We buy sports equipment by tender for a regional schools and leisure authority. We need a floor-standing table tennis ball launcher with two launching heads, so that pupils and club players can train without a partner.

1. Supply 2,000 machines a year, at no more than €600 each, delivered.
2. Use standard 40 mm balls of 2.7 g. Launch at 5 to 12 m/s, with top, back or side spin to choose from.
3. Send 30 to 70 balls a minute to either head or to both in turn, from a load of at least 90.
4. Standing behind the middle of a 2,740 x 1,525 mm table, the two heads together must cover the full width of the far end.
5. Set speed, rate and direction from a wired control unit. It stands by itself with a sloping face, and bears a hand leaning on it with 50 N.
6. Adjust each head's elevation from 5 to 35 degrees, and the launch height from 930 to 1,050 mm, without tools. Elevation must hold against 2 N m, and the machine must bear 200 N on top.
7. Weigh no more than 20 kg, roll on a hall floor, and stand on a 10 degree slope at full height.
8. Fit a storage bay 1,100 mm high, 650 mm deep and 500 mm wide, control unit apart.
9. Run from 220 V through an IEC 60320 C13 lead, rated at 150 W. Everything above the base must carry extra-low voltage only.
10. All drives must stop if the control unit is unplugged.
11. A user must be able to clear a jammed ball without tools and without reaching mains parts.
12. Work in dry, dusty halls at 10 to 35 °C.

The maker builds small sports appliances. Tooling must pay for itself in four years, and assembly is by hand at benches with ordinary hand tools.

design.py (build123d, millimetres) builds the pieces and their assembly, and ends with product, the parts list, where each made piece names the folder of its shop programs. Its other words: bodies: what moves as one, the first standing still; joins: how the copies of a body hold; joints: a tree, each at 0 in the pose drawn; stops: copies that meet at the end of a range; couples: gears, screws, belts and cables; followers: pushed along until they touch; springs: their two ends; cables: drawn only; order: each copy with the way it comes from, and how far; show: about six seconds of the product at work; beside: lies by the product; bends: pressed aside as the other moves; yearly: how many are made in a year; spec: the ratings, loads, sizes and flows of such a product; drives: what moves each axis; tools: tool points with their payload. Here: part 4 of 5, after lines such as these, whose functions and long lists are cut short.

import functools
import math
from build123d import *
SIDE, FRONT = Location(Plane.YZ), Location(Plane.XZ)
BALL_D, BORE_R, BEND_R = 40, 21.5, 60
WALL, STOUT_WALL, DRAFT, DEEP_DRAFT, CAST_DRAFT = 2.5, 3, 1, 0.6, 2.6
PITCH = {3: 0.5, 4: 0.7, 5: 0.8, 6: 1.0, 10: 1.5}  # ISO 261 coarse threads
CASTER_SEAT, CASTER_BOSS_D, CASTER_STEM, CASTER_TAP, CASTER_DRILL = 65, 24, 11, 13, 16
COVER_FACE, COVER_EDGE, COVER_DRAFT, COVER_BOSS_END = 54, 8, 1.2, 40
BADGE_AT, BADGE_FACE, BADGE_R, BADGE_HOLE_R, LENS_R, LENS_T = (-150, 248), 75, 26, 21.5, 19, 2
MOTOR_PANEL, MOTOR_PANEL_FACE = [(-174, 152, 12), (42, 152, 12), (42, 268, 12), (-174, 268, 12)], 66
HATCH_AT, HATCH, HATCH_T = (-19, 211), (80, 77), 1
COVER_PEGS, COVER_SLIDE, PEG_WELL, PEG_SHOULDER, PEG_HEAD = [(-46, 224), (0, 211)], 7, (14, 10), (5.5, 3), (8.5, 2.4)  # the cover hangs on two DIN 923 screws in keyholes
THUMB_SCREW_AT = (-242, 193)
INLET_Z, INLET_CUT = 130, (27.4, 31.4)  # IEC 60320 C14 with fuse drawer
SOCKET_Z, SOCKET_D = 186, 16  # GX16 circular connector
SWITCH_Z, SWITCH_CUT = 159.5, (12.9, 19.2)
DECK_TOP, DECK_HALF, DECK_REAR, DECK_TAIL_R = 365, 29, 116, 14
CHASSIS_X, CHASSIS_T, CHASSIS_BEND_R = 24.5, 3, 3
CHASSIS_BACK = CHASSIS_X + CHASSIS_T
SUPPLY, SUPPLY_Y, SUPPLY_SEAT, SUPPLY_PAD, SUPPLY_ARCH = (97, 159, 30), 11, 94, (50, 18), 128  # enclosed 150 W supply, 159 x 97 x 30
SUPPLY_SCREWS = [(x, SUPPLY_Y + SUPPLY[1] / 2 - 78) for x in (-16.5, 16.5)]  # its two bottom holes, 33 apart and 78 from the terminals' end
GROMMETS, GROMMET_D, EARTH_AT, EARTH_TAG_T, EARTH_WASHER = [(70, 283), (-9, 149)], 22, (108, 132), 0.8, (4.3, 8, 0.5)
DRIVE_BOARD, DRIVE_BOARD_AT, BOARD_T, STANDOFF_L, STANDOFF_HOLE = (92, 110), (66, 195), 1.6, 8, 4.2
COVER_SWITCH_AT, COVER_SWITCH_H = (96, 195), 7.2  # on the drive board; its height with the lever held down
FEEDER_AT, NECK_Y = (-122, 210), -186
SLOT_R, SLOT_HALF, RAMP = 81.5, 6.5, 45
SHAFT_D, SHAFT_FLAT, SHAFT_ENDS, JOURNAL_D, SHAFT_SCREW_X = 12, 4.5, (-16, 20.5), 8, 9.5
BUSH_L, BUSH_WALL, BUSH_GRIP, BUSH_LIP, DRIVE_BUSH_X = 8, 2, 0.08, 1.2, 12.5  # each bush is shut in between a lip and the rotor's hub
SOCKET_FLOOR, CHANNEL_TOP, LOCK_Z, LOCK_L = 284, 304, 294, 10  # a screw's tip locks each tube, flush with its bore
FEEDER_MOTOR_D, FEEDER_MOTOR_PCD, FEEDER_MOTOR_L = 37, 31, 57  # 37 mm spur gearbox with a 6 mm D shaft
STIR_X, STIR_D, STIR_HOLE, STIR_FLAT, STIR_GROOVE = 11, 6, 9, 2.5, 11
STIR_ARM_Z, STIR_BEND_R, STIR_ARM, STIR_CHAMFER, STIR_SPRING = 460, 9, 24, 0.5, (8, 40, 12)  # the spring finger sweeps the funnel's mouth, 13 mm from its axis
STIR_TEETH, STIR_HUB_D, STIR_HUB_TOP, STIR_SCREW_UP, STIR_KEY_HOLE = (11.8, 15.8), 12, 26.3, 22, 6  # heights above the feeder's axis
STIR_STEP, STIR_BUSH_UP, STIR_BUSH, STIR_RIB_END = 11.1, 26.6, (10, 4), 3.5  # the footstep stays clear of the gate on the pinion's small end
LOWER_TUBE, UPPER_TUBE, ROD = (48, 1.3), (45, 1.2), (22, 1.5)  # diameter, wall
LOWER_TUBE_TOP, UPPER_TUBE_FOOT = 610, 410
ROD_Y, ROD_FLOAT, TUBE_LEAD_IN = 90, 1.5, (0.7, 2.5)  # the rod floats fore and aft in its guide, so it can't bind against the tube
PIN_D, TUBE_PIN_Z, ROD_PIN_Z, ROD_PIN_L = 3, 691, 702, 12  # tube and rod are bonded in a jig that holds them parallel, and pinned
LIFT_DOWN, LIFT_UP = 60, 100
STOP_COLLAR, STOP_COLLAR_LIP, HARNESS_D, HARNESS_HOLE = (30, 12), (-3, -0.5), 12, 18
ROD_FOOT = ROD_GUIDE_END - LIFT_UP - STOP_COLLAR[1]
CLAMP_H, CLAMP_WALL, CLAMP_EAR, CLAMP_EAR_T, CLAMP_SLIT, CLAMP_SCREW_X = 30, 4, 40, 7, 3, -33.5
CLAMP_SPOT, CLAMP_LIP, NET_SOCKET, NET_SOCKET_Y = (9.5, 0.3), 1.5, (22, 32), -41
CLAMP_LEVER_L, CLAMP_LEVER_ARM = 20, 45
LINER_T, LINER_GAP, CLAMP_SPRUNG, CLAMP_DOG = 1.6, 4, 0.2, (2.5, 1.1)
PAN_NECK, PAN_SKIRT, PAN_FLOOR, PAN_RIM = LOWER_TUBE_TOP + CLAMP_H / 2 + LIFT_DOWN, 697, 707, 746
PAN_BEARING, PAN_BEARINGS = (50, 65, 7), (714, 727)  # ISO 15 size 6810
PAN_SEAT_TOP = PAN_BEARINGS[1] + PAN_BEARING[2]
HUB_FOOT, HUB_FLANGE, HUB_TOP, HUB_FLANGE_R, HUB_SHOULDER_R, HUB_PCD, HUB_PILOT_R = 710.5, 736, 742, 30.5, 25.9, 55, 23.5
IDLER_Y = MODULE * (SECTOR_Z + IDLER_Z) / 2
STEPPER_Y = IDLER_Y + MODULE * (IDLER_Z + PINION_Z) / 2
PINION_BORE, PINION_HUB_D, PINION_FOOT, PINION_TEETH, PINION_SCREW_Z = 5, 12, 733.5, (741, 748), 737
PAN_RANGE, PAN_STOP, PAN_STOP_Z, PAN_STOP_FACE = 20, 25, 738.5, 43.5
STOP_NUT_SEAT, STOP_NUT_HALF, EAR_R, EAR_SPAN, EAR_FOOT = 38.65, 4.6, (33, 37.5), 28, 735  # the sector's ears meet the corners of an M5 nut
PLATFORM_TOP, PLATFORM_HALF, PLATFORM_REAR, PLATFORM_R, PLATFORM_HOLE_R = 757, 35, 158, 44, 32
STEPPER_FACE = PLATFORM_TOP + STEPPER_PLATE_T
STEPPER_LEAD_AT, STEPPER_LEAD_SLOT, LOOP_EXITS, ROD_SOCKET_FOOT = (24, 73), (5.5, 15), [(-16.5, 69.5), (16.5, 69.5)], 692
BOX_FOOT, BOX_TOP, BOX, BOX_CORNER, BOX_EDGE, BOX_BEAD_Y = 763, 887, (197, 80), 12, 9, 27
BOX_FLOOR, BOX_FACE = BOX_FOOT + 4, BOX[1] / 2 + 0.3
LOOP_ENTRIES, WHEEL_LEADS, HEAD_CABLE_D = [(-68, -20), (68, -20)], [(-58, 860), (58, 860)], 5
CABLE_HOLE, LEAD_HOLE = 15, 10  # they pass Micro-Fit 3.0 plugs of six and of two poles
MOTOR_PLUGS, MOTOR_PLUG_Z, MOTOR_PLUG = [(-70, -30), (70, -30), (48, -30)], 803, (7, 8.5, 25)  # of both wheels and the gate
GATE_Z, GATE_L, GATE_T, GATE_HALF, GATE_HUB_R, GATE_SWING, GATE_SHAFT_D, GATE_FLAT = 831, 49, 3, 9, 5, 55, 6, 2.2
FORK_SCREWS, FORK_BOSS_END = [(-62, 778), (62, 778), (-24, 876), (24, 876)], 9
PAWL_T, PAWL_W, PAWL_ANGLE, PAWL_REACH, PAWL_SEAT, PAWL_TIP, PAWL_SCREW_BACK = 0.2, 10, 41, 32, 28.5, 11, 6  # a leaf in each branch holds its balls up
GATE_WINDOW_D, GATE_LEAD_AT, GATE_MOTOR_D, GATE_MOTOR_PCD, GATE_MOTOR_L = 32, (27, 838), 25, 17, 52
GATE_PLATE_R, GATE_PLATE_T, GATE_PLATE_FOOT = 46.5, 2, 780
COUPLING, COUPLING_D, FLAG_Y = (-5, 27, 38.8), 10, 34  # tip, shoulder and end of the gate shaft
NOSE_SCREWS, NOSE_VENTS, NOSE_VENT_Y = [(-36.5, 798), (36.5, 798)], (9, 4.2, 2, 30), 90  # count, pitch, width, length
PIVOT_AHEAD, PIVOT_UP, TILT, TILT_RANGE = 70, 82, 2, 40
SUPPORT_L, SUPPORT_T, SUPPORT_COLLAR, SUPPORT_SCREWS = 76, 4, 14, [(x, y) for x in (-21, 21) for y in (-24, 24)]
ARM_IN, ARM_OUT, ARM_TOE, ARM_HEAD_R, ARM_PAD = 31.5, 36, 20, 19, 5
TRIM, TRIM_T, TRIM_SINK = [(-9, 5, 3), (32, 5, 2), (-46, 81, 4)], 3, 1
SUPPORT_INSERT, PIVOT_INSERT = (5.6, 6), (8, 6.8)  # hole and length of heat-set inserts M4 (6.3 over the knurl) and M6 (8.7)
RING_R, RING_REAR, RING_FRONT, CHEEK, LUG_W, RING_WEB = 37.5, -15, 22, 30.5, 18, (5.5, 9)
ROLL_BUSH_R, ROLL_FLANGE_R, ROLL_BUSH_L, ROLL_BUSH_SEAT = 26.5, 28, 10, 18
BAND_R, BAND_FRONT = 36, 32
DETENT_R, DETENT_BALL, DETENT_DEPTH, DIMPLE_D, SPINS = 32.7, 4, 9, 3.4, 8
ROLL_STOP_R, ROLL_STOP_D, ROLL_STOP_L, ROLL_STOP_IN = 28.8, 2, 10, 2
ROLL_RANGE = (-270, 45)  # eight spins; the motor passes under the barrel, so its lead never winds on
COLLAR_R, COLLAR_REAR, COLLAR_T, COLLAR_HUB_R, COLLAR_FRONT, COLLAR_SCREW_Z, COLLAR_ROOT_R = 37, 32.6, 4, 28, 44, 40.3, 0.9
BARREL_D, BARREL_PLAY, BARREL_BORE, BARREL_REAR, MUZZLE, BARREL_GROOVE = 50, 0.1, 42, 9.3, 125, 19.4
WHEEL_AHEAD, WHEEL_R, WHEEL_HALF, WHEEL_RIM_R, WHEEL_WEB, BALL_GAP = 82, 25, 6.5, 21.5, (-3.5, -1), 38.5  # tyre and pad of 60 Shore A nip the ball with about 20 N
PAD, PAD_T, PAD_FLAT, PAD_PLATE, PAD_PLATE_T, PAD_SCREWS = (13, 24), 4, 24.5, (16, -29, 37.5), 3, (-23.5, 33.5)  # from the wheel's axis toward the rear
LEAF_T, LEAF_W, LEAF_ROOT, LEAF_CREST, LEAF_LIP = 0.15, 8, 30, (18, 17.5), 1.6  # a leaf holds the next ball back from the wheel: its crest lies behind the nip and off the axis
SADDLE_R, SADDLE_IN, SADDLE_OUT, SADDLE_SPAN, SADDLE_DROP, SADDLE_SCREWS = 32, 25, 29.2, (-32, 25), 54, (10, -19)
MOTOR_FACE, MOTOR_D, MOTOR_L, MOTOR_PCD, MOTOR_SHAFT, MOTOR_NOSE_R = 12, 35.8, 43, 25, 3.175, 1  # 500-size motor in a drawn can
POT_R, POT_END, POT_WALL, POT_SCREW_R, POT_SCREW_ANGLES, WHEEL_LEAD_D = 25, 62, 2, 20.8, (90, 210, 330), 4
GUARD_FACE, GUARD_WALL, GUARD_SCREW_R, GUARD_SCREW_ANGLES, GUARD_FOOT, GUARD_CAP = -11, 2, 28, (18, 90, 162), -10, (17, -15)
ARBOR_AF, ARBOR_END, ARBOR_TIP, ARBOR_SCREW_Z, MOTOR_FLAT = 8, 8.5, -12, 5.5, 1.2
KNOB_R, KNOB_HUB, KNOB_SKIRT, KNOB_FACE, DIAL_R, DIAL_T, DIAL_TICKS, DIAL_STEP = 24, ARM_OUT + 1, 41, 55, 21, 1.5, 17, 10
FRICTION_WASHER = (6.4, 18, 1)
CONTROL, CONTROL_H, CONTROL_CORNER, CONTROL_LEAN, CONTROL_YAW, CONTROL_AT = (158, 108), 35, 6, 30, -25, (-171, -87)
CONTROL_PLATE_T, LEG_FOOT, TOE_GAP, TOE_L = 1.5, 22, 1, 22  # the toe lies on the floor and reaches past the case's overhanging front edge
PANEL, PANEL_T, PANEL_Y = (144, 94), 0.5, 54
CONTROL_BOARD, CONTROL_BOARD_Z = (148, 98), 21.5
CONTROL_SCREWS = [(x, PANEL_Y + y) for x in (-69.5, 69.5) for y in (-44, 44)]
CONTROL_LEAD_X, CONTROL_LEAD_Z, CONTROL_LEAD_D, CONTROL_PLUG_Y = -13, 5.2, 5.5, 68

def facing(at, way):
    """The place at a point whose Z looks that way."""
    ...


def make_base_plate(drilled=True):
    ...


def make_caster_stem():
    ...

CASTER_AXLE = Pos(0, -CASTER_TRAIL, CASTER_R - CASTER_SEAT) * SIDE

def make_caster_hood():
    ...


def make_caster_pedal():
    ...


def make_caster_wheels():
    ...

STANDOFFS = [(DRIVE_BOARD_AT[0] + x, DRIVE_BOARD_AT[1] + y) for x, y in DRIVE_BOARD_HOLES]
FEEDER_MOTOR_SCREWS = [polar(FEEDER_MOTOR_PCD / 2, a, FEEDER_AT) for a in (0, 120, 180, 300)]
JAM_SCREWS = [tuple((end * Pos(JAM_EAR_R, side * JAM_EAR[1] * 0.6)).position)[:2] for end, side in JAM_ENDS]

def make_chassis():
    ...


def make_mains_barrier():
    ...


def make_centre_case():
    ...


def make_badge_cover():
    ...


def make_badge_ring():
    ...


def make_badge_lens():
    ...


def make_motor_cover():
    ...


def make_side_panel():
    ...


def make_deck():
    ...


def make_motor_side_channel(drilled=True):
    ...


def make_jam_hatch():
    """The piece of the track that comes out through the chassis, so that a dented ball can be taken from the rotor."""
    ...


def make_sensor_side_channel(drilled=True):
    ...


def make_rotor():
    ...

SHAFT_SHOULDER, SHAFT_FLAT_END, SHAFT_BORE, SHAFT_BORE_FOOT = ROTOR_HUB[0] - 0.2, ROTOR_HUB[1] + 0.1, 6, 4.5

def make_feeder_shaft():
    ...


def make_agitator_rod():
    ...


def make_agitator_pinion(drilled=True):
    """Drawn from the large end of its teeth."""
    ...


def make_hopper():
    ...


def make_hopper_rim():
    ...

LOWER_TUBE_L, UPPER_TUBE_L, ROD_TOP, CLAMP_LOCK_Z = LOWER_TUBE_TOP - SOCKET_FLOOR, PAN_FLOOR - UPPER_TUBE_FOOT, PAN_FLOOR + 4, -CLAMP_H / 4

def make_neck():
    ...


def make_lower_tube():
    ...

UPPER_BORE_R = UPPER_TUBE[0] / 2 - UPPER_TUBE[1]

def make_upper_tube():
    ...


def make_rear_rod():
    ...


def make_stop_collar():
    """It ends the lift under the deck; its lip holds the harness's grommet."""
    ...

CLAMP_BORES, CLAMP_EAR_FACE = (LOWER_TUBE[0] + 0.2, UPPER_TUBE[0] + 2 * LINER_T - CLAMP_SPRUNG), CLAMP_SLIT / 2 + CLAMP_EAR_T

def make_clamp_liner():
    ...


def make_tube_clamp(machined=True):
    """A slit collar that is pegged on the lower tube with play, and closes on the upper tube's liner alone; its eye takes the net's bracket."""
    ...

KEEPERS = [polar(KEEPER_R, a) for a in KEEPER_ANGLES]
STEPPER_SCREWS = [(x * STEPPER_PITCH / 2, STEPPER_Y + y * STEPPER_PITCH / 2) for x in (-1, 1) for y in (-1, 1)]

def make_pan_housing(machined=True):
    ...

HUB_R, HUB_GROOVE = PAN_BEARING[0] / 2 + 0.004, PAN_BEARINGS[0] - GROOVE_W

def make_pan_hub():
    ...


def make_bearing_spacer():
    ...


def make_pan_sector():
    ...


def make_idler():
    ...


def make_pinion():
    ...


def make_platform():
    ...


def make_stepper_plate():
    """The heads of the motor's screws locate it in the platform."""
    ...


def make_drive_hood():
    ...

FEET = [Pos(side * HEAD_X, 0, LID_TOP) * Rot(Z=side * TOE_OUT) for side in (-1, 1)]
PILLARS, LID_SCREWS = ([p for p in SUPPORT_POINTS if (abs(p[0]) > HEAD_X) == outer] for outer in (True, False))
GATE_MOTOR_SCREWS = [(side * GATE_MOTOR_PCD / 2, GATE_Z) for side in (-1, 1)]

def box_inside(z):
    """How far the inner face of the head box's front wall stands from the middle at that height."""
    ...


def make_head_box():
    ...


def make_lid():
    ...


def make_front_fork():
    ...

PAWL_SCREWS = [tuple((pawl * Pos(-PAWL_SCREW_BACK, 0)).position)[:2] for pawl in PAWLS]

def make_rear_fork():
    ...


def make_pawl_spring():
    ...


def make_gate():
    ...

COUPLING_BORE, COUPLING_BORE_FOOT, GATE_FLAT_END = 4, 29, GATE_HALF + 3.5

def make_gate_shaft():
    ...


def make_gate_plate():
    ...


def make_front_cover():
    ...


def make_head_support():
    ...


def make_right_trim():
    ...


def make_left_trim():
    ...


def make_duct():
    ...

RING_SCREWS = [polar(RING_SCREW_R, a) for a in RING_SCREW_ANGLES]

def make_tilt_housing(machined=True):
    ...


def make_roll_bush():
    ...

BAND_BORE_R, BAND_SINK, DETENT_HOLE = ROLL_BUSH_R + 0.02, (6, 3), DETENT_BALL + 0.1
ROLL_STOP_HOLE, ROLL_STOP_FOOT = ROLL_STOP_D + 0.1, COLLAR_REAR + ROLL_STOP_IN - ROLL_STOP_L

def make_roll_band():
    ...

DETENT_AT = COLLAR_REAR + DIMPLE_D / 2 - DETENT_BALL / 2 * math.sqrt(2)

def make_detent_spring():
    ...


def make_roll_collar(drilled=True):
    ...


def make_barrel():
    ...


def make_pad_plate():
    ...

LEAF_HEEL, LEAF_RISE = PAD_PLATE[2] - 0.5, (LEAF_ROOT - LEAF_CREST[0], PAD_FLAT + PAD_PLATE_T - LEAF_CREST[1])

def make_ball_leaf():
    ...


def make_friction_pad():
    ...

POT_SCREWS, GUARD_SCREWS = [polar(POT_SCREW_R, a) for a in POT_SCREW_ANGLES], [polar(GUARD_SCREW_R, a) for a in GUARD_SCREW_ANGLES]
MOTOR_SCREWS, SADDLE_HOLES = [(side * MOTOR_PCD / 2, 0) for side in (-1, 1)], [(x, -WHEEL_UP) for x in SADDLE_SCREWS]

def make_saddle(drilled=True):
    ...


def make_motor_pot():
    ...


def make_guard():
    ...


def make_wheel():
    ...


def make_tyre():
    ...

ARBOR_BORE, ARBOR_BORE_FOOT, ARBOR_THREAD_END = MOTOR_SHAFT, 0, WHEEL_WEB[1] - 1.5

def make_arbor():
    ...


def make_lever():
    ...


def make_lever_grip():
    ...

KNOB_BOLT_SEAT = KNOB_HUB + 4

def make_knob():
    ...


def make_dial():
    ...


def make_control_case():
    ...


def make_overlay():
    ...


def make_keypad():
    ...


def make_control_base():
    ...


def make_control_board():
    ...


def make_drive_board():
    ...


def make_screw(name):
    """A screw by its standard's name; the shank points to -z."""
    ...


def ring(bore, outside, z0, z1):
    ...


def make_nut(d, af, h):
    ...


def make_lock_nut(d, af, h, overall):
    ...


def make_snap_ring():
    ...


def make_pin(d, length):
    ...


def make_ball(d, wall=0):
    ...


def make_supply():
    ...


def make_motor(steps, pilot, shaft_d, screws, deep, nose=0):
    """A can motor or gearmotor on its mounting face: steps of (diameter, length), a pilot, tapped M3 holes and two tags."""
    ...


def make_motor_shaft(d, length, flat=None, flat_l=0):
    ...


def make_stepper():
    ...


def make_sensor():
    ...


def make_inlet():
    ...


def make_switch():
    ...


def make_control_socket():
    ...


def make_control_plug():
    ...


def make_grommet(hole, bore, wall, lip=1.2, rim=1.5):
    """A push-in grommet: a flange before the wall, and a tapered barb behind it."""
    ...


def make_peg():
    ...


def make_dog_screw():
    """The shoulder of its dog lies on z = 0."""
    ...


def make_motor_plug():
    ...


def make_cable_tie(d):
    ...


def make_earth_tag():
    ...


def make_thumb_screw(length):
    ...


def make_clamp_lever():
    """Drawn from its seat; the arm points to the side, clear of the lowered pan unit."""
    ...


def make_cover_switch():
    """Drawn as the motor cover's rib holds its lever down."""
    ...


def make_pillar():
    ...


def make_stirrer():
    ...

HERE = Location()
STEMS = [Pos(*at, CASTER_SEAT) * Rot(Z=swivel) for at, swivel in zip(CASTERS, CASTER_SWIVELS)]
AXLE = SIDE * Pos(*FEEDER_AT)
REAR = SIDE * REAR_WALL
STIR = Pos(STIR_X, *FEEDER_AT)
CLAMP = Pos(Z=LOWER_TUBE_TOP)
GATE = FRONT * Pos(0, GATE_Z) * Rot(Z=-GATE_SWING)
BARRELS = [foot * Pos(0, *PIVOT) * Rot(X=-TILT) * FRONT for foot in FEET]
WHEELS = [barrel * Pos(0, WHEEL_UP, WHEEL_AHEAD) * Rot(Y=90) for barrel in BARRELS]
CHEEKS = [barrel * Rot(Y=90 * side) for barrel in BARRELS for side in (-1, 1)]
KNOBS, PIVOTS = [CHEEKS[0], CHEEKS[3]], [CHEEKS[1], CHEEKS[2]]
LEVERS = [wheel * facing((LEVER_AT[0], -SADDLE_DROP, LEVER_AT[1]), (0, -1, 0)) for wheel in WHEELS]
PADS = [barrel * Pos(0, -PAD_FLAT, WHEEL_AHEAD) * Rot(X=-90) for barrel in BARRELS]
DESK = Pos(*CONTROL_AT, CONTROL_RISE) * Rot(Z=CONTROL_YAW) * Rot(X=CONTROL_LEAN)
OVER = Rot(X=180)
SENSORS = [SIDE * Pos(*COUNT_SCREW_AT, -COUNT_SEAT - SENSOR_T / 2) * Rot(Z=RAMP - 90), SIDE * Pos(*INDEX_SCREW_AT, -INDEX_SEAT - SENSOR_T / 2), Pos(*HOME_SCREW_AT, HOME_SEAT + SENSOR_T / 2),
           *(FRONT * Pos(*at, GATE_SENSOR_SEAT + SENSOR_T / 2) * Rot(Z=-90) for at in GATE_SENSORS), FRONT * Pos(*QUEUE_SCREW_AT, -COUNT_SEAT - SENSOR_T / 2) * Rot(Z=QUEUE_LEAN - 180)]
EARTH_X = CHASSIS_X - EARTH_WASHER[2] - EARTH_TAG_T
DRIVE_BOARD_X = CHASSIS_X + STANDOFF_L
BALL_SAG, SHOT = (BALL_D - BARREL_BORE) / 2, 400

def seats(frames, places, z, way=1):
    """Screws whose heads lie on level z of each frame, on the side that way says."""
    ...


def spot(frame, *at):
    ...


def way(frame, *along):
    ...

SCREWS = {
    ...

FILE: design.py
    "Fork screw": ("TAPPING 2.9x9.5", seats(FRONT, FORK_SCREWS, -WALL, -1)),
    "Pawl screw": ("TAPPING 2.9x6.5", seats(FRONT, PAWL_SCREWS, -PAWL_SEAT - PAWL_T, -1)),
    "Gate motor screw": ("ISO7045 M3x6", seats(FRONT, GATE_MOTOR_SCREWS, BOX_FACE, -1)),
    "Gate flag screw": ("ISO4762 M3x10", [GATE * facing((0, 11.5, FLAG_Y), (0, 1, 0))]),
    "Front cover screw": ("TAPPING 3.5x19", seats(FRONT, NOSE_SCREWS, BOX_FACE + GATE_PLATE_T + WALL)),
    "Pillar screw": ("ISO7045 M4x10", seats(HERE, PILLARS, BOX_FOOT, -1)),
    "Support screw": ("ISO7045 M4x8", seats(HERE, LID_SCREWS, BOX_TOP, -1)),
    "Pivot screw": ("ISO7380 M6x12", seats(PIVOTS, [(0, 0)], KNOB_HUB)),
    "Knob bolt": ("ISO4017 M6x16", seats(KNOBS, [(0, 0)], KNOB_BOLT_SEAT)),
    "Band screw": ("TAPPING 2.9x16", seats(BARRELS, RING_SCREWS, BAND_FRONT - BAND_SINK[1])),
    "Collar screw": ("ISO7045 M3x6", [b * facing((0, side * (COLLAR_HUB_R + 0.06), COLLAR_SCREW_Z), (0, side, 0)) for b in BARRELS for side in (1, -1)]),
    "Pad screw": ("ISO7045 M3x6", [p * Pos(0, y, -PAD_PLATE_T - under) * OVER for p in PADS for y, under in zip(PAD_SCREWS, (0, LEAF_T))]),
    "Saddle screw": ("ISO7045 M4x8", seats(WHEELS, SADDLE_HOLES, SADDLE_OUT)),
    "Wheel motor screw": ("ISO7045 M3x6", seats(WHEELS, MOTOR_SCREWS, MOTOR_FACE - WALL, -1)),
    "Arbor set screw": ("ISO4026 M3x3", [w * facing((0, MOTOR_FLAT + 3, ARBOR_SCREW_Z), (0, 1, 0)) for w in WHEELS]),
    "Pot screw": ("ISO4762 M3x40", seats(WHEELS, POT_SCREWS, POT_END)),
    "Guard screw": ("ISO4762 M3x45", seats(WHEELS, GUARD_SCREWS, GUARD_FACE, -1)),
    "Control screw": ("TAPPING 2.9x32", seats(DESK, CONTROL_SCREWS, 0, -1)),
}


def screws(name):
    size, places = SCREWS[name]
    return [place * make_screw(size) for place in places]


def copies(name, numbers=None):
    """The names of a piece's copies: so many, those listed, or all the screws of that name."""
    numbers = len(SCREWS[name][1]) if numbers is None else numbers
    return [f"{name}-{n}" for n in (range(1, numbers + 1) if isinstance(numbers, int) else numbers)]


def of_head(n, *names, each=1):
    return [copy for name in names for copy in copies(name, range((n - 1) * each + 1, n * each + 1))]


def at_each(places, piece):
    return [place * piece for place in places]


FEEDER_MOTOR_HOLES, GATE_MOTOR_HOLES = [(x - FEEDER_AT[0], y - FEEDER_AT[1]) for x, y in FEEDER_MOTOR_SCREWS], [(x, y - GATE_Z) for x, y in GATE_MOTOR_SCREWS]
BEARING_LAND, THUMB_SCREW_L, HATCH_SCREW_L, KNURL_SUNK = 2.6, 30, 6, 0.08  # each insert is drawn as it sits, with its knurl melted into the boss

if __name__ == "__main__":
    bearings = [Pos(Z=z) for z in PAN_BEARINGS]
    assembly = Compound(children=[
        HERE * make_base_plate(),  # Base plate-1
        *at_each(STEMS, make_caster_stem()),  # Caster stem
        *at_each(STEMS, make_caster_hood()),  # Caster hood
        *at_each([c * CASTER_AXLE for c in STEMS], make_caster_wheels()),  # Caster wheels
        *at_each([c * CASTER_AXLE for c in STEMS[2:]], make_caster_pedal()),  # Caster pedal
        Pos(0, SUPPLY_Y, SUPPLY_SEAT) * make_supply(),  # Power supply-1
        *screws("Supply screw"),  # Supply screw
        SIDE * make_chassis(),  # Chassis-1
        *screws("Chassis screw"),  # Chassis screw
        *at_each(seats(SIDE, STANDOFFS, CHASSIS_X), ring(3, STANDOFF_HOLE, 0, STANDOFF_L)),  # Standoff
        *at_each(seats(SIDE, GROMMETS, CHASSIS_X), make_grommet(GROMMET_D, GROMMET_D - 5, CHASSIS_T, 2, 2)),  # Grommet
        SIDE * Pos(*EARTH_AT, CHASSIS_X) * ring(*EARTH_WASHER[:2], -EARTH_WASHER[2], 0),  # Earth washer-1
        SIDE * Pos(*EARTH_AT, EARTH_X) * Rot(Z=90) * make_earth_tag(),  # Earth tag-1
        *screws("Earth screw"),  # Earth screw
        SIDE * make_mains_barrier(),  # Mains barrier-1
        *screws("Barrier screw"),  # Barrier screw
        SIDE * Pos(*DRIVE_BOARD_AT, DRIVE_BOARD_X) * make_drive_board(),  # Drive board-1
        SIDE * Pos(*COVER_SWITCH_AT, DRIVE_BOARD_X + BOARD_T) * make_cover_switch(),  # Cover switch-1
        *screws("Drive board screw"),  # Drive board screw
        AXLE * Pos(Z=CHASSIS_BACK) * make_motor([(FEEDER_MOTOR_D, 24), (34, FEEDER_MOTOR_L - 24)], (12, 6), SHAFT_BORE, FEEDER_MOTOR_HOLES, 5),  # Feeder gearmotor-1
        AXLE * Pos(Z=CHASSIS_BACK) * Rot(Z=180) * make_motor_shaft(SHAFT_BORE, 21, 2.5, 12),  # Feeder gearmotor output-1
        *screws("Feeder motor screw"),  # Feeder motor screw
        AXLE * make_feeder_shaft(),  # Feeder shaft-1
        *screws("Shaft set screw"),  # Shaft set screw
        AXLE * make_rotor(),  # Rotor-1
        SIDE * make_motor_side_channel(),  # Motor side channel-1
        SIDE * make_sensor_side_channel(),  # Sensor side channel-1
        SIDE * make_jam_hatch(),  # Jam hatch-1
        *at_each(seats(SIDE, JAM_SCREWS, CHASSIS_BACK + WALL), make_thumb_screw(HATCH_SCREW_L)),  # Hatch screw
        AXLE * Pos(Z=DRIVE_BUSH_X) * ring(SHAFT_D, SHAFT_D + 2 * BUSH_WALL, 0, BUSH_L),  # Drive bush-1
        AXLE * Pos(Z=-SLOT_HALF - BUSH_L) * ring(JOURNAL_D, JOURNAL_D + 2 * BUSH_WALL, 0, BUSH_L),  # Outer bush-1
        *screws("Channel screw"),  # Channel screw
        *at_each(SENSORS, make_sensor()),  # Sensor
        *screws("Sensor screw"),  # Sensor screw
        STIR * Pos(Z=STIR_BUSH_UP) * ring(STIR_D + 0.03, STIR_BUSH[0], 0, STIR_BUSH[1]),  # Agitator bush-1
        STIR * Pos(Z=STIR_TEETH[1]) * make_agitator_pinion(),  # Agitator pinion-1
        *screws("Agitator set screw"),  # Agitator set screw
        STIR * Pos(Z=STIR_STEP) * SIDE * make_agitator_rod(),  # Agitator rod-1
        Pos(STIR_X, FEEDER_AT[0] - STIR_ARM + STIR_SPRING[2], STIR_ARM_Z) * FRONT * make_stirrer(),  # Stirrer-1
        SIDE * make_centre_case(),  # Centre case-1
        *screws("Case screw"),  # Case screw
        REAR * Pos(0, INLET_Z) * make_inlet(),  # Mains inlet-1
        REAR * Pos(0, SWITCH_Z) * make_switch(),  # Mains switch-1
        REAR * Pos(0, SOCKET_Z) * make_control_socket(),  # Control socket-1
        REAR * Pos(0, SOCKET_Z, -STOUT_WALL - 3) * make_nut(SOCKET_D, 19, 3),  # Socket nut-1
        REAR * Pos(0, SOCKET_Z) * make_control_plug(),  # Control plug-1
        HERE * make_deck(),  # Deck-1
        *screws("Deck screw"),  # Deck screw
        SIDE * make_badge_cover(),  # Badge cover-1
        SIDE * Pos(*BADGE_AT, -BADGE_FACE) * OVER * make_badge_ring(),  # Badge ring-1
        SIDE * Pos(*BADGE_AT, -BADGE_FACE - 0.5) * OVER * make_badge_lens(),  # Badge lens-1
        *screws("Badge cover screw"),  # Badge cover screw
        SIDE * make_motor_cover(),  # Motor cover-1
        *at_each(seats(SIDE, COVER_PEGS, CHASSIS_BACK), make_peg()),  # Motor cover screw
        SIDE * Pos(*THUMB_SCREW_AT, COVER_FACE) * make_thumb_screw(THUMB_SCREW_L),  # Thumb screw-1
        SIDE * Pos(*HATCH_AT, MOTOR_PANEL_FACE - HATCH_T / 2) * make_side_panel(),  # Side panel-1
        Pos(0, NECK_Y, SOCKET_FLOOR) * make_neck(),  # Neck-1
        HERE * make_hopper(),  # Hopper-1
        HERE * make_hopper_rim(),  # Hopper rim-1
        Pos(Z=SOCKET_FLOOR) * make_lower_tube(),  # Lower tube-1
        *screws("Tube lock screw"),  # Tube lock screw
        CLAMP * make_tube_clamp(),  # Tube clamp-1
        CLAMP * make_clamp_liner(),  # Clamp liner-1
        CLAMP * facing((LOWER_TUBE[0] / 2, 0, CLAMP_LOCK_Z), (1, 0, 0)) * make_dog_screw(),  # Clamp peg-1
        CLAMP * FRONT * Pos(CLAMP_SCREW_X, 0, CLAMP_EAR_FACE - CLAMP_SPOT[1]) * make_clamp_lever(),  # Clamp lever-1
        Pos(Z=UPPER_TUBE_FOOT) * make_upper_tube(),  # Upper tube-1
        Pos(0, ROD_Y, ROD_FOOT) * make_rear_rod(),  # Rear rod-1
        Pos(0, ROD_Y, ROD_FOOT) * make_stop_collar(),  # Stop collar-1
        *screws("Stop collar screw"),  # Stop collar screw
        Pos(0, ROD_Y, ROD_FOOT + STOP_COLLAR_LIP[0]) * make_grommet(HARNESS_HOLE, HARNESS_D, STOP_COLLAR_LIP[1] - STOP_COLLAR_LIP[0]),  # Harness grommet-1
        HERE * make_pan_housing(),  # Pan housing-1
        facing((UPPER_BORE_R + 0.1, 0, TUBE_PIN_Z), (1, 0, 0)) * make_pin(PIN_D, 4),  # Tube pin-1
        facing((0, ROD_Y + ROD[0] / 2 - ROD[1], ROD_PIN_Z), (0, 1, 0)) * make_pin(PIN_D, ROD_PIN_L),  # Rod pin-1
        *at_each(seats(HERE, LOOP_EXITS, PAN_FLOOR), make_grommet(CABLE_HOLE, HEAD_CABLE_D, STOUT_WALL)),  # Pan cord grip
        HERE * make_pan_hub(),  # Pan hub-1
        *at_each(bearings, ring(PAN_BEARING[0], PAN_BEARING[0] + 2 * BEARING_LAND + 2.2, 0, PAN_BEARING[2])),  # Pan bearing inner
        *at_each(bearings, ring(PAN_BEARING[0] + 2 * BEARING_LAND + 2.3, PAN_BEARING[1], 0, PAN_BEARING[2])),  # Pan bearing outer
        Pos(Z=PAN_BEARINGS[0] + PAN_BEARING[2]) * make_bearing_spacer(),  # Bearing spacer-1
        *at_each([Pos(Z=HUB_GROOVE + 0.05)] + [b * Pos(Z=BARREL_GROOVE + 0.05) for b in BARRELS], make_snap_ring()),  # Snap ring
        *at_each(seats(HERE, KEEPERS, PAN_SEAT_TOP), ring(3.2, 7, 0, 0.5)),  # Keeper washer
        *screws("Keeper screw"),  # Keeper screw
        HERE * make_pan_sector(),  # Pan sector-1
        *screws("Pan stop screw"),  # Pan stop screw
        FRONT * Pos(0, PAN_STOP_Z, STOP_NUT_SEAT) * OVER * make_nut(5, 8, 4.7),  # Pan stop nut-1
        HERE * make_platform(),  # Platform-1
        *screws("Platform screw"),  # Platform screw
        Pos(Z=PLATFORM_TOP) * make_stepper_plate(),  # Stepper plate-1
        *screws("Stepper plate screw"),  # Stepper plate screw
        Pos(0, STEPPER_Y, STEPPER_FACE) * make_stepper(),  # Pan stepper-1
        Pos(0, STEPPER_Y, STEPPER_FACE) * make_motor_shaft(PINION_BORE, 24, 2, 15),  # Pan stepper shaft-1
        *screws("Stepper screw"),  # Stepper screw
        Pos(0, STEPPER_Y) * make_pinion(),  # Pinion-1
        *screws("Pinion set screw"),  # Pinion set screw
        Pos(0, IDLER_Y) * make_idler(),  # Idler-1
        Pos(0, IDLER_Y, HUB_TOP - 1.2) * ring(4.3, 12, 0, 1),  # Idler washer-1
        *screws("Idler screw"),  # Idler screw
        HERE * make_drive_hood(),  # Drive hood-1
        *screws("Hood screw"),  # Hood screw
        HERE * make_head_box(),  # Head box-1
        *at_each(seats(HERE, LOOP_ENTRIES, BOX_FOOT), make_grommet(CABLE_HOLE, HEAD_CABLE_D, BOX_FLOOR - BOX_FOOT)),  # Box cord grip
        *at_each(seats(FRONT, WHEEL_LEADS, box_inside(WHEEL_LEADS[0][1]) + WALL, -1), Rot(X=DEEP_DRAFT) * make_grommet(LEAD_HOLE, WHEEL_LEAD_D, WALL)),  # Wheel cord grip
        *at_each(seats(HERE, MOTOR_PLUGS, MOTOR_PLUG_Z), make_motor_plug()),  # Motor plug
        *screws("Hub screw"),  # Hub screw
        FRONT * make_front_fork(),  # Front fork-1
        FRONT * make_rear_fork(),  # Rear fork-1
        *screws("Fork screw"),  # Fork screw
        FRONT * Pos(Z=-PAWL_SEAT - PAWL_T) * make_pawl_spring(),  # Pawl spring-1
        *screws("Pawl screw"),  # Pawl screw
        GATE * make_gate(),  # Gate-1
        GATE * make_gate_shaft(),  # Gate shaft-1
        *screws("Gate flag screw"),  # Gate flag screw
        FRONT * Pos(Z=BOX_FACE) * make_gate_plate(),  # Gate plate-1
        FRONT * Pos(*GATE_LEAD_AT, BOX_FACE) * make_grommet(LEAD_HOLE, 4, GATE_PLATE_T),  # Gate grommet-1
        FRONT * Pos(0, GATE_Z, BOX_FACE + GATE_PLATE_T) * make_motor([(GATE_MOTOR_D, 21), (24.4, GATE_MOTOR_L - 21)], (7, 2.5), COUPLING_BORE, GATE_MOTOR_HOLES, 5),  # Gate gearmotor-1
        GATE * Pos(Z=BOX_FACE + GATE_PLATE_T) * Rot(Z=90) * make_motor_shaft(COUPLING_BORE, 12, 1.5, 8),  # Gate gearmotor output-1
        *screws("Gate motor screw"),  # Gate motor screw
        FRONT * make_front_cover(),  # Front cover-1
        *screws("Front cover screw"),  # Front cover screw
        HERE * make_lid(),  # Lid-1
        *at_each(seats(HERE, PILLARS, BOX_FLOOR), make_pillar()),  # Pillar
        *screws("Pillar screw"),  # Pillar screw
        *at_each(FEET, make_head_support()),  # Head support
        *at_each(seats(FEET, SUPPORT_SCREWS, 0, -1), ring(4, SUPPORT_INSERT[0] + KNURL_SUNK, -SUPPORT_INSERT[1], 0)),  # Support insert
        *screws("Support screw"),  # Support screw
        *at_each(seats([f * SIDE for f in FEET], [(0, 0)], TRIM_SINK - ARM_OUT), make_left_trim()),  # Left trim
        *at_each(seats([f * SIDE for f in FEET], [(0, 0)], ARM_OUT - TRIM_SINK), make_right_trim()),  # Right trim
        *at_each(FEET, make_duct()),  # Duct
        *at_each(BARRELS, make_tilt_housing()),  # Tilt housing
        *at_each(seats(CHEEKS, [(0, 0)], CHEEK), ring(6, PIVOT_INSERT[0] + KNURL_SUNK, -PIVOT_INSERT[1], 0)),  # Pivot insert
        *at_each([cheek * Pos(Z=z) for cheek in CHEEKS for z in (CHEEK, ARM_OUT)], ring(*FRICTION_WASHER[:2], 0, FRICTION_WASHER[2])),  # Friction washer
        *screws("Pivot screw"),  # Pivot screw
        *at_each(KNOBS, make_knob()),  # Knob
        *screws("Knob bolt"),  # Knob bolt
        *at_each(seats(KNOBS, [(0, 0)], KNOB_FACE - DIAL_T), make_dial()),  # Dial
        *at_each([b * place for b in BARRELS for place in (Pos(Z=ROLL_BUSH_SEAT), Pos(Z=RING_FRONT) * OVER)], make_roll_bush()),  # Roll bush
        *at_each(BARRELS, make_roll_band()),  # Roll band
        *screws("Band screw"),  # Band screw
        *at_each(seats(BARRELS, [(0, -ROLL_STOP_R)], ROLL_STOP_FOOT), make_pin(ROLL_STOP_D, ROLL_STOP_L)),  # Roll stop pin
        *at_each(seats(BARRELS, [(0, DETENT_R)], BAND_FRONT - DETENT_DEPTH), make_detent_spring()),  # Detent spring
        *at_each(seats(BARRELS, [(0, DETENT_R)], DETENT_AT), make_ball(DETENT_BALL)),  # Detent ball
        *at_each(BARRELS, make_barrel()),  # Barrel
        *at_each(BARRELS, make_roll_collar()),  # Roll collar
        *screws("Collar screw"),  # Collar screw
        *at_each(seats(PADS, [(0, 0)], -PAD_PLATE_T), make_pad_plate()),  # Pad plate
        *at_each(PADS, make_friction_pad()),  # Friction pad
        *at_each([p * Pos(0, LEAF_HEEL, -PAD_PLATE_T - LEAF_T) * Rot(Z=-90) for p in PADS], make_ball_leaf()),  # Ball leaf
        *screws("Pad screw"),  # Pad screw
        *at_each(WHEELS, make_saddle()),  # Saddle
        *screws("Saddle screw"),  # Saddle screw
        *at_each(seats(WHEELS, [(0, 0)], MOTOR_FACE), make_motor([(MOTOR_D, MOTOR_L)], (13, 2.5), MOTOR_SHAFT, MOTOR_SCREWS, 4.2, MOTOR_NOSE_R)),  # Wheel motor
        *at_each([w * Pos(Z=MOTOR_FACE) * Rot(Z=90) for w in WHEELS], make_motor_shaft(MOTOR_SHAFT, 11, MOTOR_FLAT, 7)),  # Wheel motor shaft
        *screws("Wheel motor screw"),  # Wheel motor screw
        *at_each(WHEELS, make_arbor()),  # Arbor
        *screws("Arbor set screw"),  # Arbor set screw
        *at_each(WHEELS, make_wheel()),  # Launch wheel
        *at_each(WHEELS, make_tyre()),  # Tyre
        *at_each(seats(WHEELS, [(0, 0)], WHEEL_WEB[0], -1), ring(5.3, 10, 0, 1)),  # Wheel washer
        *at_each(seats(WHEELS, [(0, 0)], WHEEL_WEB[0] - 1, -1), make_lock_nut(5, 8, 4.7, 6.2)),  # Wheel nut
        *at_each(WHEELS, make_motor_pot()),  # Motor pot
        *screws("Pot screw"),  # Pot screw
        *at_each(WHEELS, make_guard()),  # Guard
        *screws("Guard screw"),  # Guard screw
        *at_each([w * Rot(Z=angle) * Pos(GUARD_SCREW_R, 0, SADDLE_OUT) * Rot(Z=30) for w in WHEELS for angle in GUARD_SCREW_ANGLES], make_lock_nut(3, 5.5, 2.4, 4)),  # Guard nut
        *at_each(LEVERS, make_lever()),  # Spin lever
        *at_each(LEVERS, make_lever_grip()),  # Lever grip
        *at_each(seats(BARRELS, [(0, BALL_SAG)], WHEEL_AHEAD), make_ball(BALL_D, 0.5)),  # Ball
        DESK * make_control_case(),  # Control case-1
        DESK * Pos(Z=CONTROL_H) * make_overlay(),  # Overlay-1
        DESK * make_keypad(),  # Keypad-1
        DESK * Pos(0, PANEL_Y, CONTROL_BOARD_Z) * make_control_board(),  # Control board-1
        DESK * Pos(CONTROL_LEAD_X, CONTROL[1] - WALL - 0.3, CONTROL_LEAD_Z) * FRONT * make_cable_tie(CONTROL_LEAD_D),  # Cable tie-1
        *at_each(seats(DESK, CONTROL_SCREWS, CONTROL_PLATE_T), ring(3.2, 6, 0, CONTROL_BOARD_Z - CONTROL_PLATE_T)),  # Board spacer
        DESK * make_control_base(),  # Control base-1
        *screws("Control screw"),  # Control screw
    ])


# ---------------------------------------------------------------- product
BLACK, WHITE, SILVER, ALUMINIUM = "#232126 plastic", "#eee6ea plastic", "silver paint", "aluminium"
NYLON, FREE_CUTTING, ACETAL = "PA6-GF30", "free-cutting steel 11SMnPb30", "acetal (POM)"

MADE = {
    "Base plate": ("cast iron", "#232126 paint"), "Chassis": ("steel DC01", "zinc steel"), "Centre case": ("ABS V0", BLACK), "Deck": ("ABS V0", BLACK), "Badge cover": ("ABS V0", WHITE),
    "Motor cover": ("ABS V0", WHITE), "Badge ring": ("ABS", "chrome"), "Badge lens": ("acrylic", "#35204f plastic"), "Side panel": ("ABS", BLACK), "Drive board": ("FR4", "green plastic"),
    "Motor side channel": ("ABS", "#c9c9c4 plastic"), "Sensor side channel": ("ABS", "#c9c9c4 plastic"), "Rotor": (ACETAL, "white plastic"), "Feeder shaft": (FREE_CUTTING, "steel"),
    "Agitator rod": ("stainless steel 304", "stainless steel"), "Neck": ("aluminium 6063-T6", ALUMINIUM), "Hopper": ("ABS", WHITE),
    "Hopper rim": ("ABS", BLACK), "Lower tube": ("aluminium 6063-T6", ALUMINIUM), "Upper tube": ("aluminium 6063-T6", ALUMINIUM), "Rear rod": ("mild steel S235", "chrome"),
    "Stop collar": ("aluminium 6061-T6", ALUMINIUM), "Stepper plate": ("steel DC01", "zinc steel"),
    "Tube clamp": ("aluminium A380", ALUMINIUM), "Pan housing": (NYLON, BLACK), "Pan hub": ("aluminium 6061-T6", ALUMINIUM), "Bearing spacer": ("aluminium 6061-T6", ALUMINIUM),
    "Pan sector": (NYLON, BLACK), "Idler": (ACETAL, "white plastic"), "Pinion": ("brass C360", "brass"), "Platform": (NYLON, BLACK), "Drive hood": ("ABS", "#4a474d plastic"), "Head box": ("ABS", BLACK),
    "Lid": ("ABS", BLACK), "Front fork": ("ABS", "#c9c9c4 plastic"), "Rear fork": ("ABS", "#c9c9c4 plastic"), "Gate": (ACETAL, "white plastic"), "Gate shaft": (FREE_CUTTING, "steel"),
    "Gate plate": ("steel DC01", "zinc steel"), "Front cover": ("ABS", WHITE), "Head support": (NYLON, BLACK), "Left trim": ("ABS", SILVER), "Right trim": ("ABS", SILVER),
    "Tilt housing": (NYLON, BLACK), "Knob": (NYLON, SILVER), "Dial": ("ABS", BLACK), "Roll bush": ("PTFE", "white plastic"), "Roll band": ("aluminium 6061-T6", "#3a2a30 paint"),
    "Detent spring": ("spring steel", "steel"), "Barrel": ("aluminium 6061-T6", ALUMINIUM), "Roll collar": (NYLON, BLACK), "Pad plate": ("steel DC01", "blackened steel"),
    "Friction pad": ("rubber NR", "black rubber"), "Saddle": (NYLON, BLACK), "Arbor": (FREE_CUTTING, "nickel"), "Launch wheel": (NYLON, "#f09a2a plastic"), "Tyre": ("rubber NR", "#f2a63c plastic"),
    "Motor pot": (NYLON, BLACK), "Guard": ("PC", "clear"), "Spin lever": (FREE_CUTTING, "blackened steel"), "Lever grip": ("ABS", BLACK), "Control case": ("ABS", BLACK),
    "Overlay": ("PET", "#85888a plastic"), "Keypad": ("silicone", "#3f9fd0 plastic"), "Control board": ("FR4", "green plastic"), "Control base": ("steel DC01", "#232126 paint"),
    "Mains barrier": ("ABS V0", BLACK), "Jam hatch": ("ABS", "#c9c9c4 plastic"), "Agitator pinion": ("PA6", "white plastic"), "Clamp liner": (ACETAL, BLACK),
    "Pawl spring": ("stainless spring steel 301", "stainless steel"), "Ball leaf": ("stainless spring steel 301", "stainless steel"),
}


def bought(name, finish="steel", material="steel", grams=None, threads=()):
    return {"bought": name, "finish": finish, "material": material, **({"grams": grams} if grams else {}), **({"threads": list(threads)} if threads else {})}


def thread(d, z0, z1, at=(0, 0), male=False, pitch=None):
    return {"male": male, "d": d, "pitch": pitch or PITCH[d], "from": [*at, z0], "to": [*at, z1]}


CASTER, BEARING = "twin-wheel swivel caster 44 mm, M10 stem", "ball bearing 6810-2Z 50 x 65 x 7"
FEEDER_DRIVE, GATE_DRIVE = "geared DC motor 37 mm, 100:1, 24 V 12 W, 40 rpm", "geared DC motor 25 mm, 50:1, 24 V 4 W"
PAN_DRIVE, WHEEL_DRIVE = "stepper motor NEMA 17, 42 x 40, 1 A 0.4 Nm", "brushed DC motor 36 x 43, 24 V 25 W, 13000 rpm"
BOUGHT = {
    **{name: {"bought": size} for name, (size, _) in SCREWS.items()},
    **{name: {"bought": SCREWS[name][0], "finish": "blackened steel"} for name in ("Saddle screw", "Pot screw", "Pad screw", "Collar screw", "Pivot screw", "Pillar screw", "Pan stop screw")},
    "Caster stem": bought(CASTER, "zinc steel", grams=25, threads=[thread(10, 0, CASTER_STEM, male=True)]), "Caster hood": bought(CASTER, BLACK, "PA6", 22), "Caster wheels": bought(CASTER, BLACK, "PA6", 30),
    "Caster pedal": bought(CASTER, BLACK, "PA6", 1),
    "Power supply": bought("enclosed power supply 220 V to 24 V 6.5 A 150 W, 159 x 97 x 30", ALUMINIUM, "aluminium", 480, [thread(3, 0, 4, (x, y - SUPPLY_Y)) for x, y in SUPPLY_SCREWS]),
    "Standoff": {"bought": "STANDOFF M3x8"}, "Grommet": bought("slit rubber grommet for a 22 mm hole", "black rubber", "rubber", 2), "Earth tag": bought("ring terminal M4", "tin", "copper"),
    "Earth washer": bought("serrated lock washer DIN 6798 A M4", "zinc steel", "spring steel"), "Motor cover screw": bought("shoulder screw DIN 923 M4 x 3", "zinc steel", threads=[thread(4, 0, -5, male=True)]),
    "Pan cord grip": bought("split cord-grip grommet, 5 mm cable, 15 mm hole, 3 mm wall", "black rubber", "rubber"), "Box cord grip": bought("split cord-grip grommet, 5 mm cable, 15 mm hole, 4 mm wall", "black rubber", "rubber"),
    "Wheel cord grip": bought("split cord-grip grommet, 4 mm cable, 10 mm hole, 2.5 mm wall", "black rubber", "rubber"), "Gate grommet": bought("slit rubber grommet for a 10 mm hole", "black rubber", "rubber"),
    "Harness grommet": bought("slit rubber grommet for an 18 mm hole", "black rubber", "rubber"), "Motor plug": bought("Micro-Fit 3.0 in-line plug and socket, 2 poles", BLACK, "PA6"), "Cable tie": bought("cable tie 2.5 mm", "white plastic", "PA6"),
    "Feeder gearmotor": bought(FEEDER_DRIVE, grams=220, threads=[thread(3, 0, 5, at) for at in FEEDER_MOTOR_HOLES]), "Feeder gearmotor output": bought(FEEDER_DRIVE, grams=10),
    "Drive bush": bought("sintered bronze bush 12 x 16 x 8", "bronze", "sintered bronze"), "Outer bush": bought("sintered bronze bush 8 x 12 x 8", "bronze", "sintered bronze"),
    "Agitator bush": bought("sintered bronze bush 6 x 10 x 4", "bronze", "sintered bronze"), "Sensor": bought("reflective optical sensor module 5 V, open collector", "#1d3f8f plastic", "FR4", 3),
    "Stirrer": bought("close-wound spring 8 x 40, 5.7 bore", "stainless steel", "stainless steel", 6),  # its coils open and grip the rod; drawn as it sits
    "Mains inlet": bought("IEC 60320 C14 snap-in inlet with fuse T3.15 A, 250 V", BLACK, "PA6", 15), "Mains switch": bought("two-pole snap-in rocker switch 6 A 250 V, 21 x 15", BLACK, "PA6", 6),
    "Control socket": bought("GX16 panel socket, 5 poles", "nickel", "zinc", 10, [thread(SOCKET_D, 0, -9, male=True, pitch=1), thread(SOCKET_D, 2, 8, male=True, pitch=1)]),
    "Socket nut": bought("panel nut M16 x 1", "nickel", "brass", 2, [thread(SOCKET_D, 0, 3, pitch=1)]), "Control plug": bought("GX16 cable plug, 5 poles", "nickel", "zinc", 18, [thread(SOCKET_D, 3, 8, pitch=1)]),
    **{name: bought(f"knurled thumb screw M4 x {length}", BLACK, grams=grams, threads=[thread(4, 0, -length, male=True)]) for name, length, grams in (("Thumb screw", THUMB_SCREW_L, 6), ("Hatch screw", HATCH_SCREW_L, 4))},
    "Clamp peg": bought("dog-point set screw ISO 4028 M4 x 5", "zinc steel", threads=[thread(4, 0, 5 - CLAMP_DOG[1], male=True)]),
    "Clamp lever": bought(f"adjustable clamping lever M5 x {CLAMP_LEVER_L}, {CLAMP_LEVER_ARM} mm arm", BLACK, grams=30, threads=[thread(5, 0, -CLAMP_LEVER_L, male=True)]),
    "Cover switch": bought("subminiature snap-action switch with hinge lever, board pins", BLACK, "PA6", 1),
    "Tube pin": bought("spring pin ISO 8752 3 x 4", "blackened steel", "spring steel"), "Rod pin": bought(f"spring pin ISO 8752 3 x {ROD_PIN_L}", "blackened steel", "spring steel"),
    "Pan bearing inner": bought(BEARING, grams=23), "Pan bearing outer": bought(BEARING, grams=29), "Snap ring": {**bought("snap ring SW 50", "blackened steel", "spring steel"), "flexible": True},
    "Keeper washer": {"bought": "ISO7089 M3"}, "Idler washer": bought("washer DIN 9021 M4", "zinc steel"),
    "Pan stepper": bought(PAN_DRIVE, "#303034 paint", grams=275, threads=[thread(3, 0, 5.5, (x, y - STEPPER_Y)) for x, y in STEPPER_SCREWS]), "Pan stepper shaft": bought(PAN_DRIVE),
    "Gate gearmotor": bought(GATE_DRIVE, grams=90, threads=[thread(3, 0, 5, at) for at in GATE_MOTOR_HOLES]), "Gate gearmotor output": bought(GATE_DRIVE, grams=3),
    "Pillar": bought("hexagon spacer M4 x 120, male-female", "zinc steel", threads=[thread(4, 0, 10), thread(4, BOX_TOP - BOX_FLOOR, BOX_TOP - BOX_FLOOR + 8, male=True)]),
    "Support insert": bought("knurled heat-set insert M4 x 6 for a 5.6 mm hole", "brass", "brass", threads=[thread(4, 0, -SUPPORT_INSERT[1])]),
    "Pivot insert": bought("knurled heat-set insert M6 x 6.8 for an 8 mm hole", "brass", "brass", threads=[thread(6, 0, -PIVOT_INSERT[1])]), "Roll stop pin": bought("hardened dowel pin ISO 8734 2 x 10"),
    "Duct": {**bought("polyurethane hose on a steel wire helix, 44.5 mm bore, 50 outside, bends to R45", "stainless steel", "TPU", 30), "flexible": True},  # bonded into both sockets
    "Friction washer": bought("fibre friction washer 6.4 x 18 x 1", "#2e2826 plastic", "fibre", 0.3), "Detent ball": {"bought": "BALL 4"},
    "Wheel motor": bought(WHEEL_DRIVE, grams=158, threads=[thread(3, 0, 4.2, at) for at in MOTOR_SCREWS]), "Wheel motor shaft": bought(WHEEL_DRIVE),
    "Ball": {**bought("table tennis ball 40 mm", "white plastic", "ABS", 2.7), "prop": True},
    "Wheel washer": {"bought": "ISO7089 M5"}, "Wheel nut": {"bought": "ISO7040 M5"}, "Guard nut": {"bought": "ISO10511 M3", "finish": "blackened steel"}, "Pan stop nut": {"bought": "ISO4032 M5"},
    "Board spacer": bought("nylon spacer 3.2 x 6 x 20", "white plastic", "PA6"),
}
PIECES = {**{name: {"folder": name.lower().replace(" ", "_"), "material": material, "finish": finish} for name, (material, finish) in MADE.items()}, **BOUGHT}
for name in ("Pawl spring", "Ball leaf", "Clamp liner"):
    PIECES[name]["flexible"] = True
PIECES["Arbor"]["threads"] = [thread(5, ARBOR_THREAD_END, ARBOR_TIP, male=True)]

BOTH = (1, 2)
UP, DOWN, RIGHT, LEFT, AHEAD, BEHIND = [0, 0, 1], [0, 0, -1], [1, 0, 0], [-1, 0, 0], [0, -1, 0], [0, 1, 0]


def ones(*names):
    return [f"{name}-1" for name in names]


def all_of(*names):
    return [copy for name in names for copy in copies(name)]


BODIES = {
    "frame": ["Base plate-1"],
    "rotor": ones("Rotor", "Feeder shaft", "Shaft set screw", "Feeder gearmotor output"),
    "agitator": ones("Agitator rod", "Stirrer", "Agitator pinion", "Agitator set screw"),
    "column": ones("Upper tube", "Rear rod", "Stop collar", "Harness grommet", "Pan housing", "Bearing spacer", "Platform", "Stepper plate", "Pan stepper", "Idler washer", "Drive hood", "Pan stop nut", "Tube pin", "Rod pin")
              + ["Sensor-3", "Sensor screw-3"] + copies("Pan cord grip", 2) + copies("Pan bearing outer", 2) + copies("Keeper washer", 3)
              + all_of("Stop collar screw", "Keeper screw", "Pan stop screw", "Platform screw", "Stepper screw", "Stepper plate screw", "Idler screw", "Hood screw"),
    "pinion": ones("Pinion", "Pan stepper shaft", "Pinion set screw"),
    "idler": ["Idler-1"],
    "head box": ones("Head box", "Pan hub", "Snap ring", "Pan sector", "Front fork", "Rear fork", "Pawl spring", "Gate plate", "Gate grommet", "Gate gearmotor", "Front cover", "Lid") + copies("Sensor", (4, 5, 6)) + copies("Sensor screw", (4, 5, 6))
                + copies("Pillar", 4) + copies("Support insert", 8) + [c for name in ("Pan bearing inner", "Head support", "Left trim", "Right trim", "Duct", "Box cord grip", "Wheel cord grip") for c in copies(name, 2)]
                + copies("Motor plug", 3) + all_of("Hub screw", "Fork screw", "Pawl screw", "Gate motor screw", "Front cover screw", "Pillar screw", "Support screw"),
    "gate": ones("Gate", "Gate shaft", "Gate flag screw", "Gate gearmotor output"),
    **{f"ring {n}": of_head(n, "Tilt housing", "Pivot screw", "Knob", "Knob bolt", "Dial", "Roll band", "Roll stop pin", "Detent spring") + of_head(n, "Pivot insert", "Roll bush", each=2)
       + of_head(n, "Friction washer", "Band screw", each=4) for n in BOTH},
    **{f"barrel {n}": of_head(n, "Barrel", "Roll collar", "Pad plate", "Friction pad", "Ball leaf", "Saddle", "Wheel motor", "Motor pot", "Guard", "Spin lever", "Lever grip") + [f"Snap ring-{n + 1}"]
       + of_head(n, "Collar screw", "Pad screw", "Saddle screw", "Wheel motor screw", each=2) + of_head(n, "Pot screw", "Guard screw", "Guard nut", each=3) for n in BOTH},
    **{f"wheel {n}": of_head(n, "Launch wheel", "Tyre", "Arbor", "Arbor set screw", "Wheel motor shaft", "Wheel washer", "Wheel nut") for n in BOTH},
    **{f"detent {n}": of_head(n, "Detent ball") for n in BOTH},
    **{f"ball {n}": of_head(n, "Ball") for n in BOTH},
    **{f"caster {n}": [f"Caster hood-{n}"] + [f"Caster pedal-{n - 2}"] * (n > 2) for n in range(1, 5)},
    **{f"caster wheels {n}": [f"Caster wheels-{n}"] for n in range(1, 5)},
}


def joint(name, kind, on, moves, at, axis, **more):
    return {"name": name, "type": kind, "on": on, "moves": moves, "at": list(at), "axis": axis, **more}


JOINTS = [
    joint("feeder", "hinge", "frame", "rotor", (0, *FEEDER_AT), RIGHT),
    joint("agitator", "hinge", "frame", "agitator", (STIR_X, FEEDER_AT[0], DECK_TOP), UP),
    joint("height", "slide", "frame", "column", (0, 0, LOWER_TUBE_TOP), UP, range=[-LIFT_DOWN, LIFT_UP], holds_by=["Clamp liner-1", "Upper tube-1"]),
    joint("pan", "hinge", "column", "head box", (0, 0, PAN_BEARINGS[1]), UP, range=[-PAN_STOP, PAN_STOP]),
    joint("pan idler", "hinge", "column", "idler", (0, IDLER_Y, HUB_TOP), UP),
    joint("pan motor", "hinge", "column", "pinion", (0, STEPPER_Y, PLATFORM_TOP), UP),
    joint("gate", "hinge", "head box", "gate", (0, 0, GATE_Z), AHEAD, range=[0, 2 * GATE_SWING]),
]
for n, barrel, wheel in zip(BOTH, BARRELS, WHEELS):
    JOINTS += [
        joint(f"tilt {n}", "hinge", "head box", f"ring {n}", spot(barrel, 0, 0, 0), way(barrel, -1, 0, 0), range=[-TILT, TILT_RANGE - TILT], holds_by=[f"Friction washer-{2 if n == 1 else 8}", f"Head support-{n}"]),
        joint(f"roll {n}", "hinge", f"ring {n}", f"barrel {n}", spot(barrel, 0, 0, RING_FRONT), way(barrel, 0, 0, 1), range=list(ROLL_RANGE), holds_by=of_head(n, "Detent ball", "Roll collar"),
              **({"after": {"roll 1": -180}} if n == 2 else {})),  # a motor that lies between the heads bars the other's way, so the heads are set in turn
        joint(f"detent {n}", "slide", f"ring {n}", f"detent {n}", spot(barrel, 0, DETENT_R, DETENT_AT), way(barrel, 0, 0, 1), range=[-1, 0]),
        joint(f"wheel {n}", "hinge", f"barrel {n}", f"wheel {n}", spot(wheel, 0, 0, MOTOR_FACE), way(wheel, 0, 0, -1)),
        joint(f"shot {n}", "slide", f"barrel {n}", f"ball {n}", spot(barrel, 0, BALL_SAG, WHEEL_AHEAD), way(barrel, 0, 0, 1), range=[0, SHOT], loose=True),
    ]
for n, stem in enumerate(STEMS, 1):
    JOINTS += [joint(f"swivel {n}", "hinge", "frame", f"caster {n}", spot(stem, 0, 0, -20), UP),
               joint(f"caster wheels {n}", "hinge", f"caster {n}", f"caster wheels {n}", spot(stem * CASTER_AXLE, 0, 0, 0), way(stem, 1, 0, 0))]

JOINS = [
    *([f"Standoff-{n}", "Chassis-1", "press"] for n in range(1, 5)),  # self-clinching: the sheet flows into their grooves
    *([f"{name}-{n}", f"{wall}-1", "snap"] for name, wall in (("Grommet", "Chassis"), ("Pan cord grip", "Pan housing"), ("Box cord grip", "Head box"), ("Wheel cord grip", "Head box")) for n in BOTH),
    ["Gate grommet-1", "Gate plate-1", "snap"], ["Harness grommet-1", "Stop collar-1", "snap"],
    ["Cover switch-1", "Drive board-1", "glue"],  # soldered by its pins
    ["Drive bush-1", "Motor side channel-1", "press"], ["Outer bush-1", "Sensor side channel-1", "press"], ["Agitator bush-1", "Motor side channel-1", "press"], ["Stirrer-1", "Agitator rod-1", "press"],
    ["Mains inlet-1", "Centre case-1", "snap"], ["Mains switch-1", "Centre case-1", "snap"], ["Badge ring-1", "Badge cover-1", "glue"], ["Badge lens-1", "Badge ring-1", "glue"], ["Side panel-1", "Motor cover-1", "glue"],
    ["Lower tube-1", "Sensor side channel-1", "clamp"], ["Tube clamp-1", "Clamp liner-1", "clamp"], ["Tube pin-1", "Pan housing-1", "press"], ["Rod pin-1", "Pan housing-1", "press"],
    ["Hopper-1", "Neck-1", "glue"], ["Hopper rim-1", "Hopper-1", "glue"], ["Upper tube-1", "Pan housing-1", "glue"], ["Rear rod-1", "Pan housing-1", "glue"],
    ["Snap ring-1", "Pan hub-1", "snap"], *([f"Pan bearing inner-{n}", "Pan hub-1", "press"] for n in BOTH), ["Overlay-1", "Control case-1", "glue"],
]
for n in BOTH:
    JOINS += [[copy, f"{host}-{n}", "press"] for name, each, host in (("Support insert", 4, "Head support"), ("Pivot insert", 2, "Tilt housing")) for copy in of_head(n, name, each=each)]  # melted in hot
    JOINS += [[copy, f"Head support-{n}", "glue"] for copy in of_head(n, "Left trim", "Right trim", "Duct")] + [[f"Snap ring-{n + 1}", f"Barrel-{n}", "snap"]]
    JOINS += [[*of_head(n, a, b), how] for a, b, how in (("Knob bolt", "Knob", "press"), ("Dial", "Knob", "glue"), ("Roll stop pin", "Roll band", "glue"), ("Friction pad", "Pad plate", "glue"),
                                                          ("Tyre", "Launch wheel", "overmould"), ("Spin lever", "Saddle", "glue"), ("Lever grip", "Spin lever", "glue"))]
    JOINS += [[f"Pivot screw-{n}", f"Pivot insert-{n + 1}", "glue"]]  # thread lock; the set screws and the screws of motors, flag, collar, pad and saddle get it too


def put(names, side=None, travel=None, **more):
    return {"put": [names] if isinstance(names, str) else names, **({"from": side, "travel": travel} if side else {}), **more}


def group(name, steps, side, travel):
    return [{"group": name, "steps": steps}, put("@" + name, side, travel)]
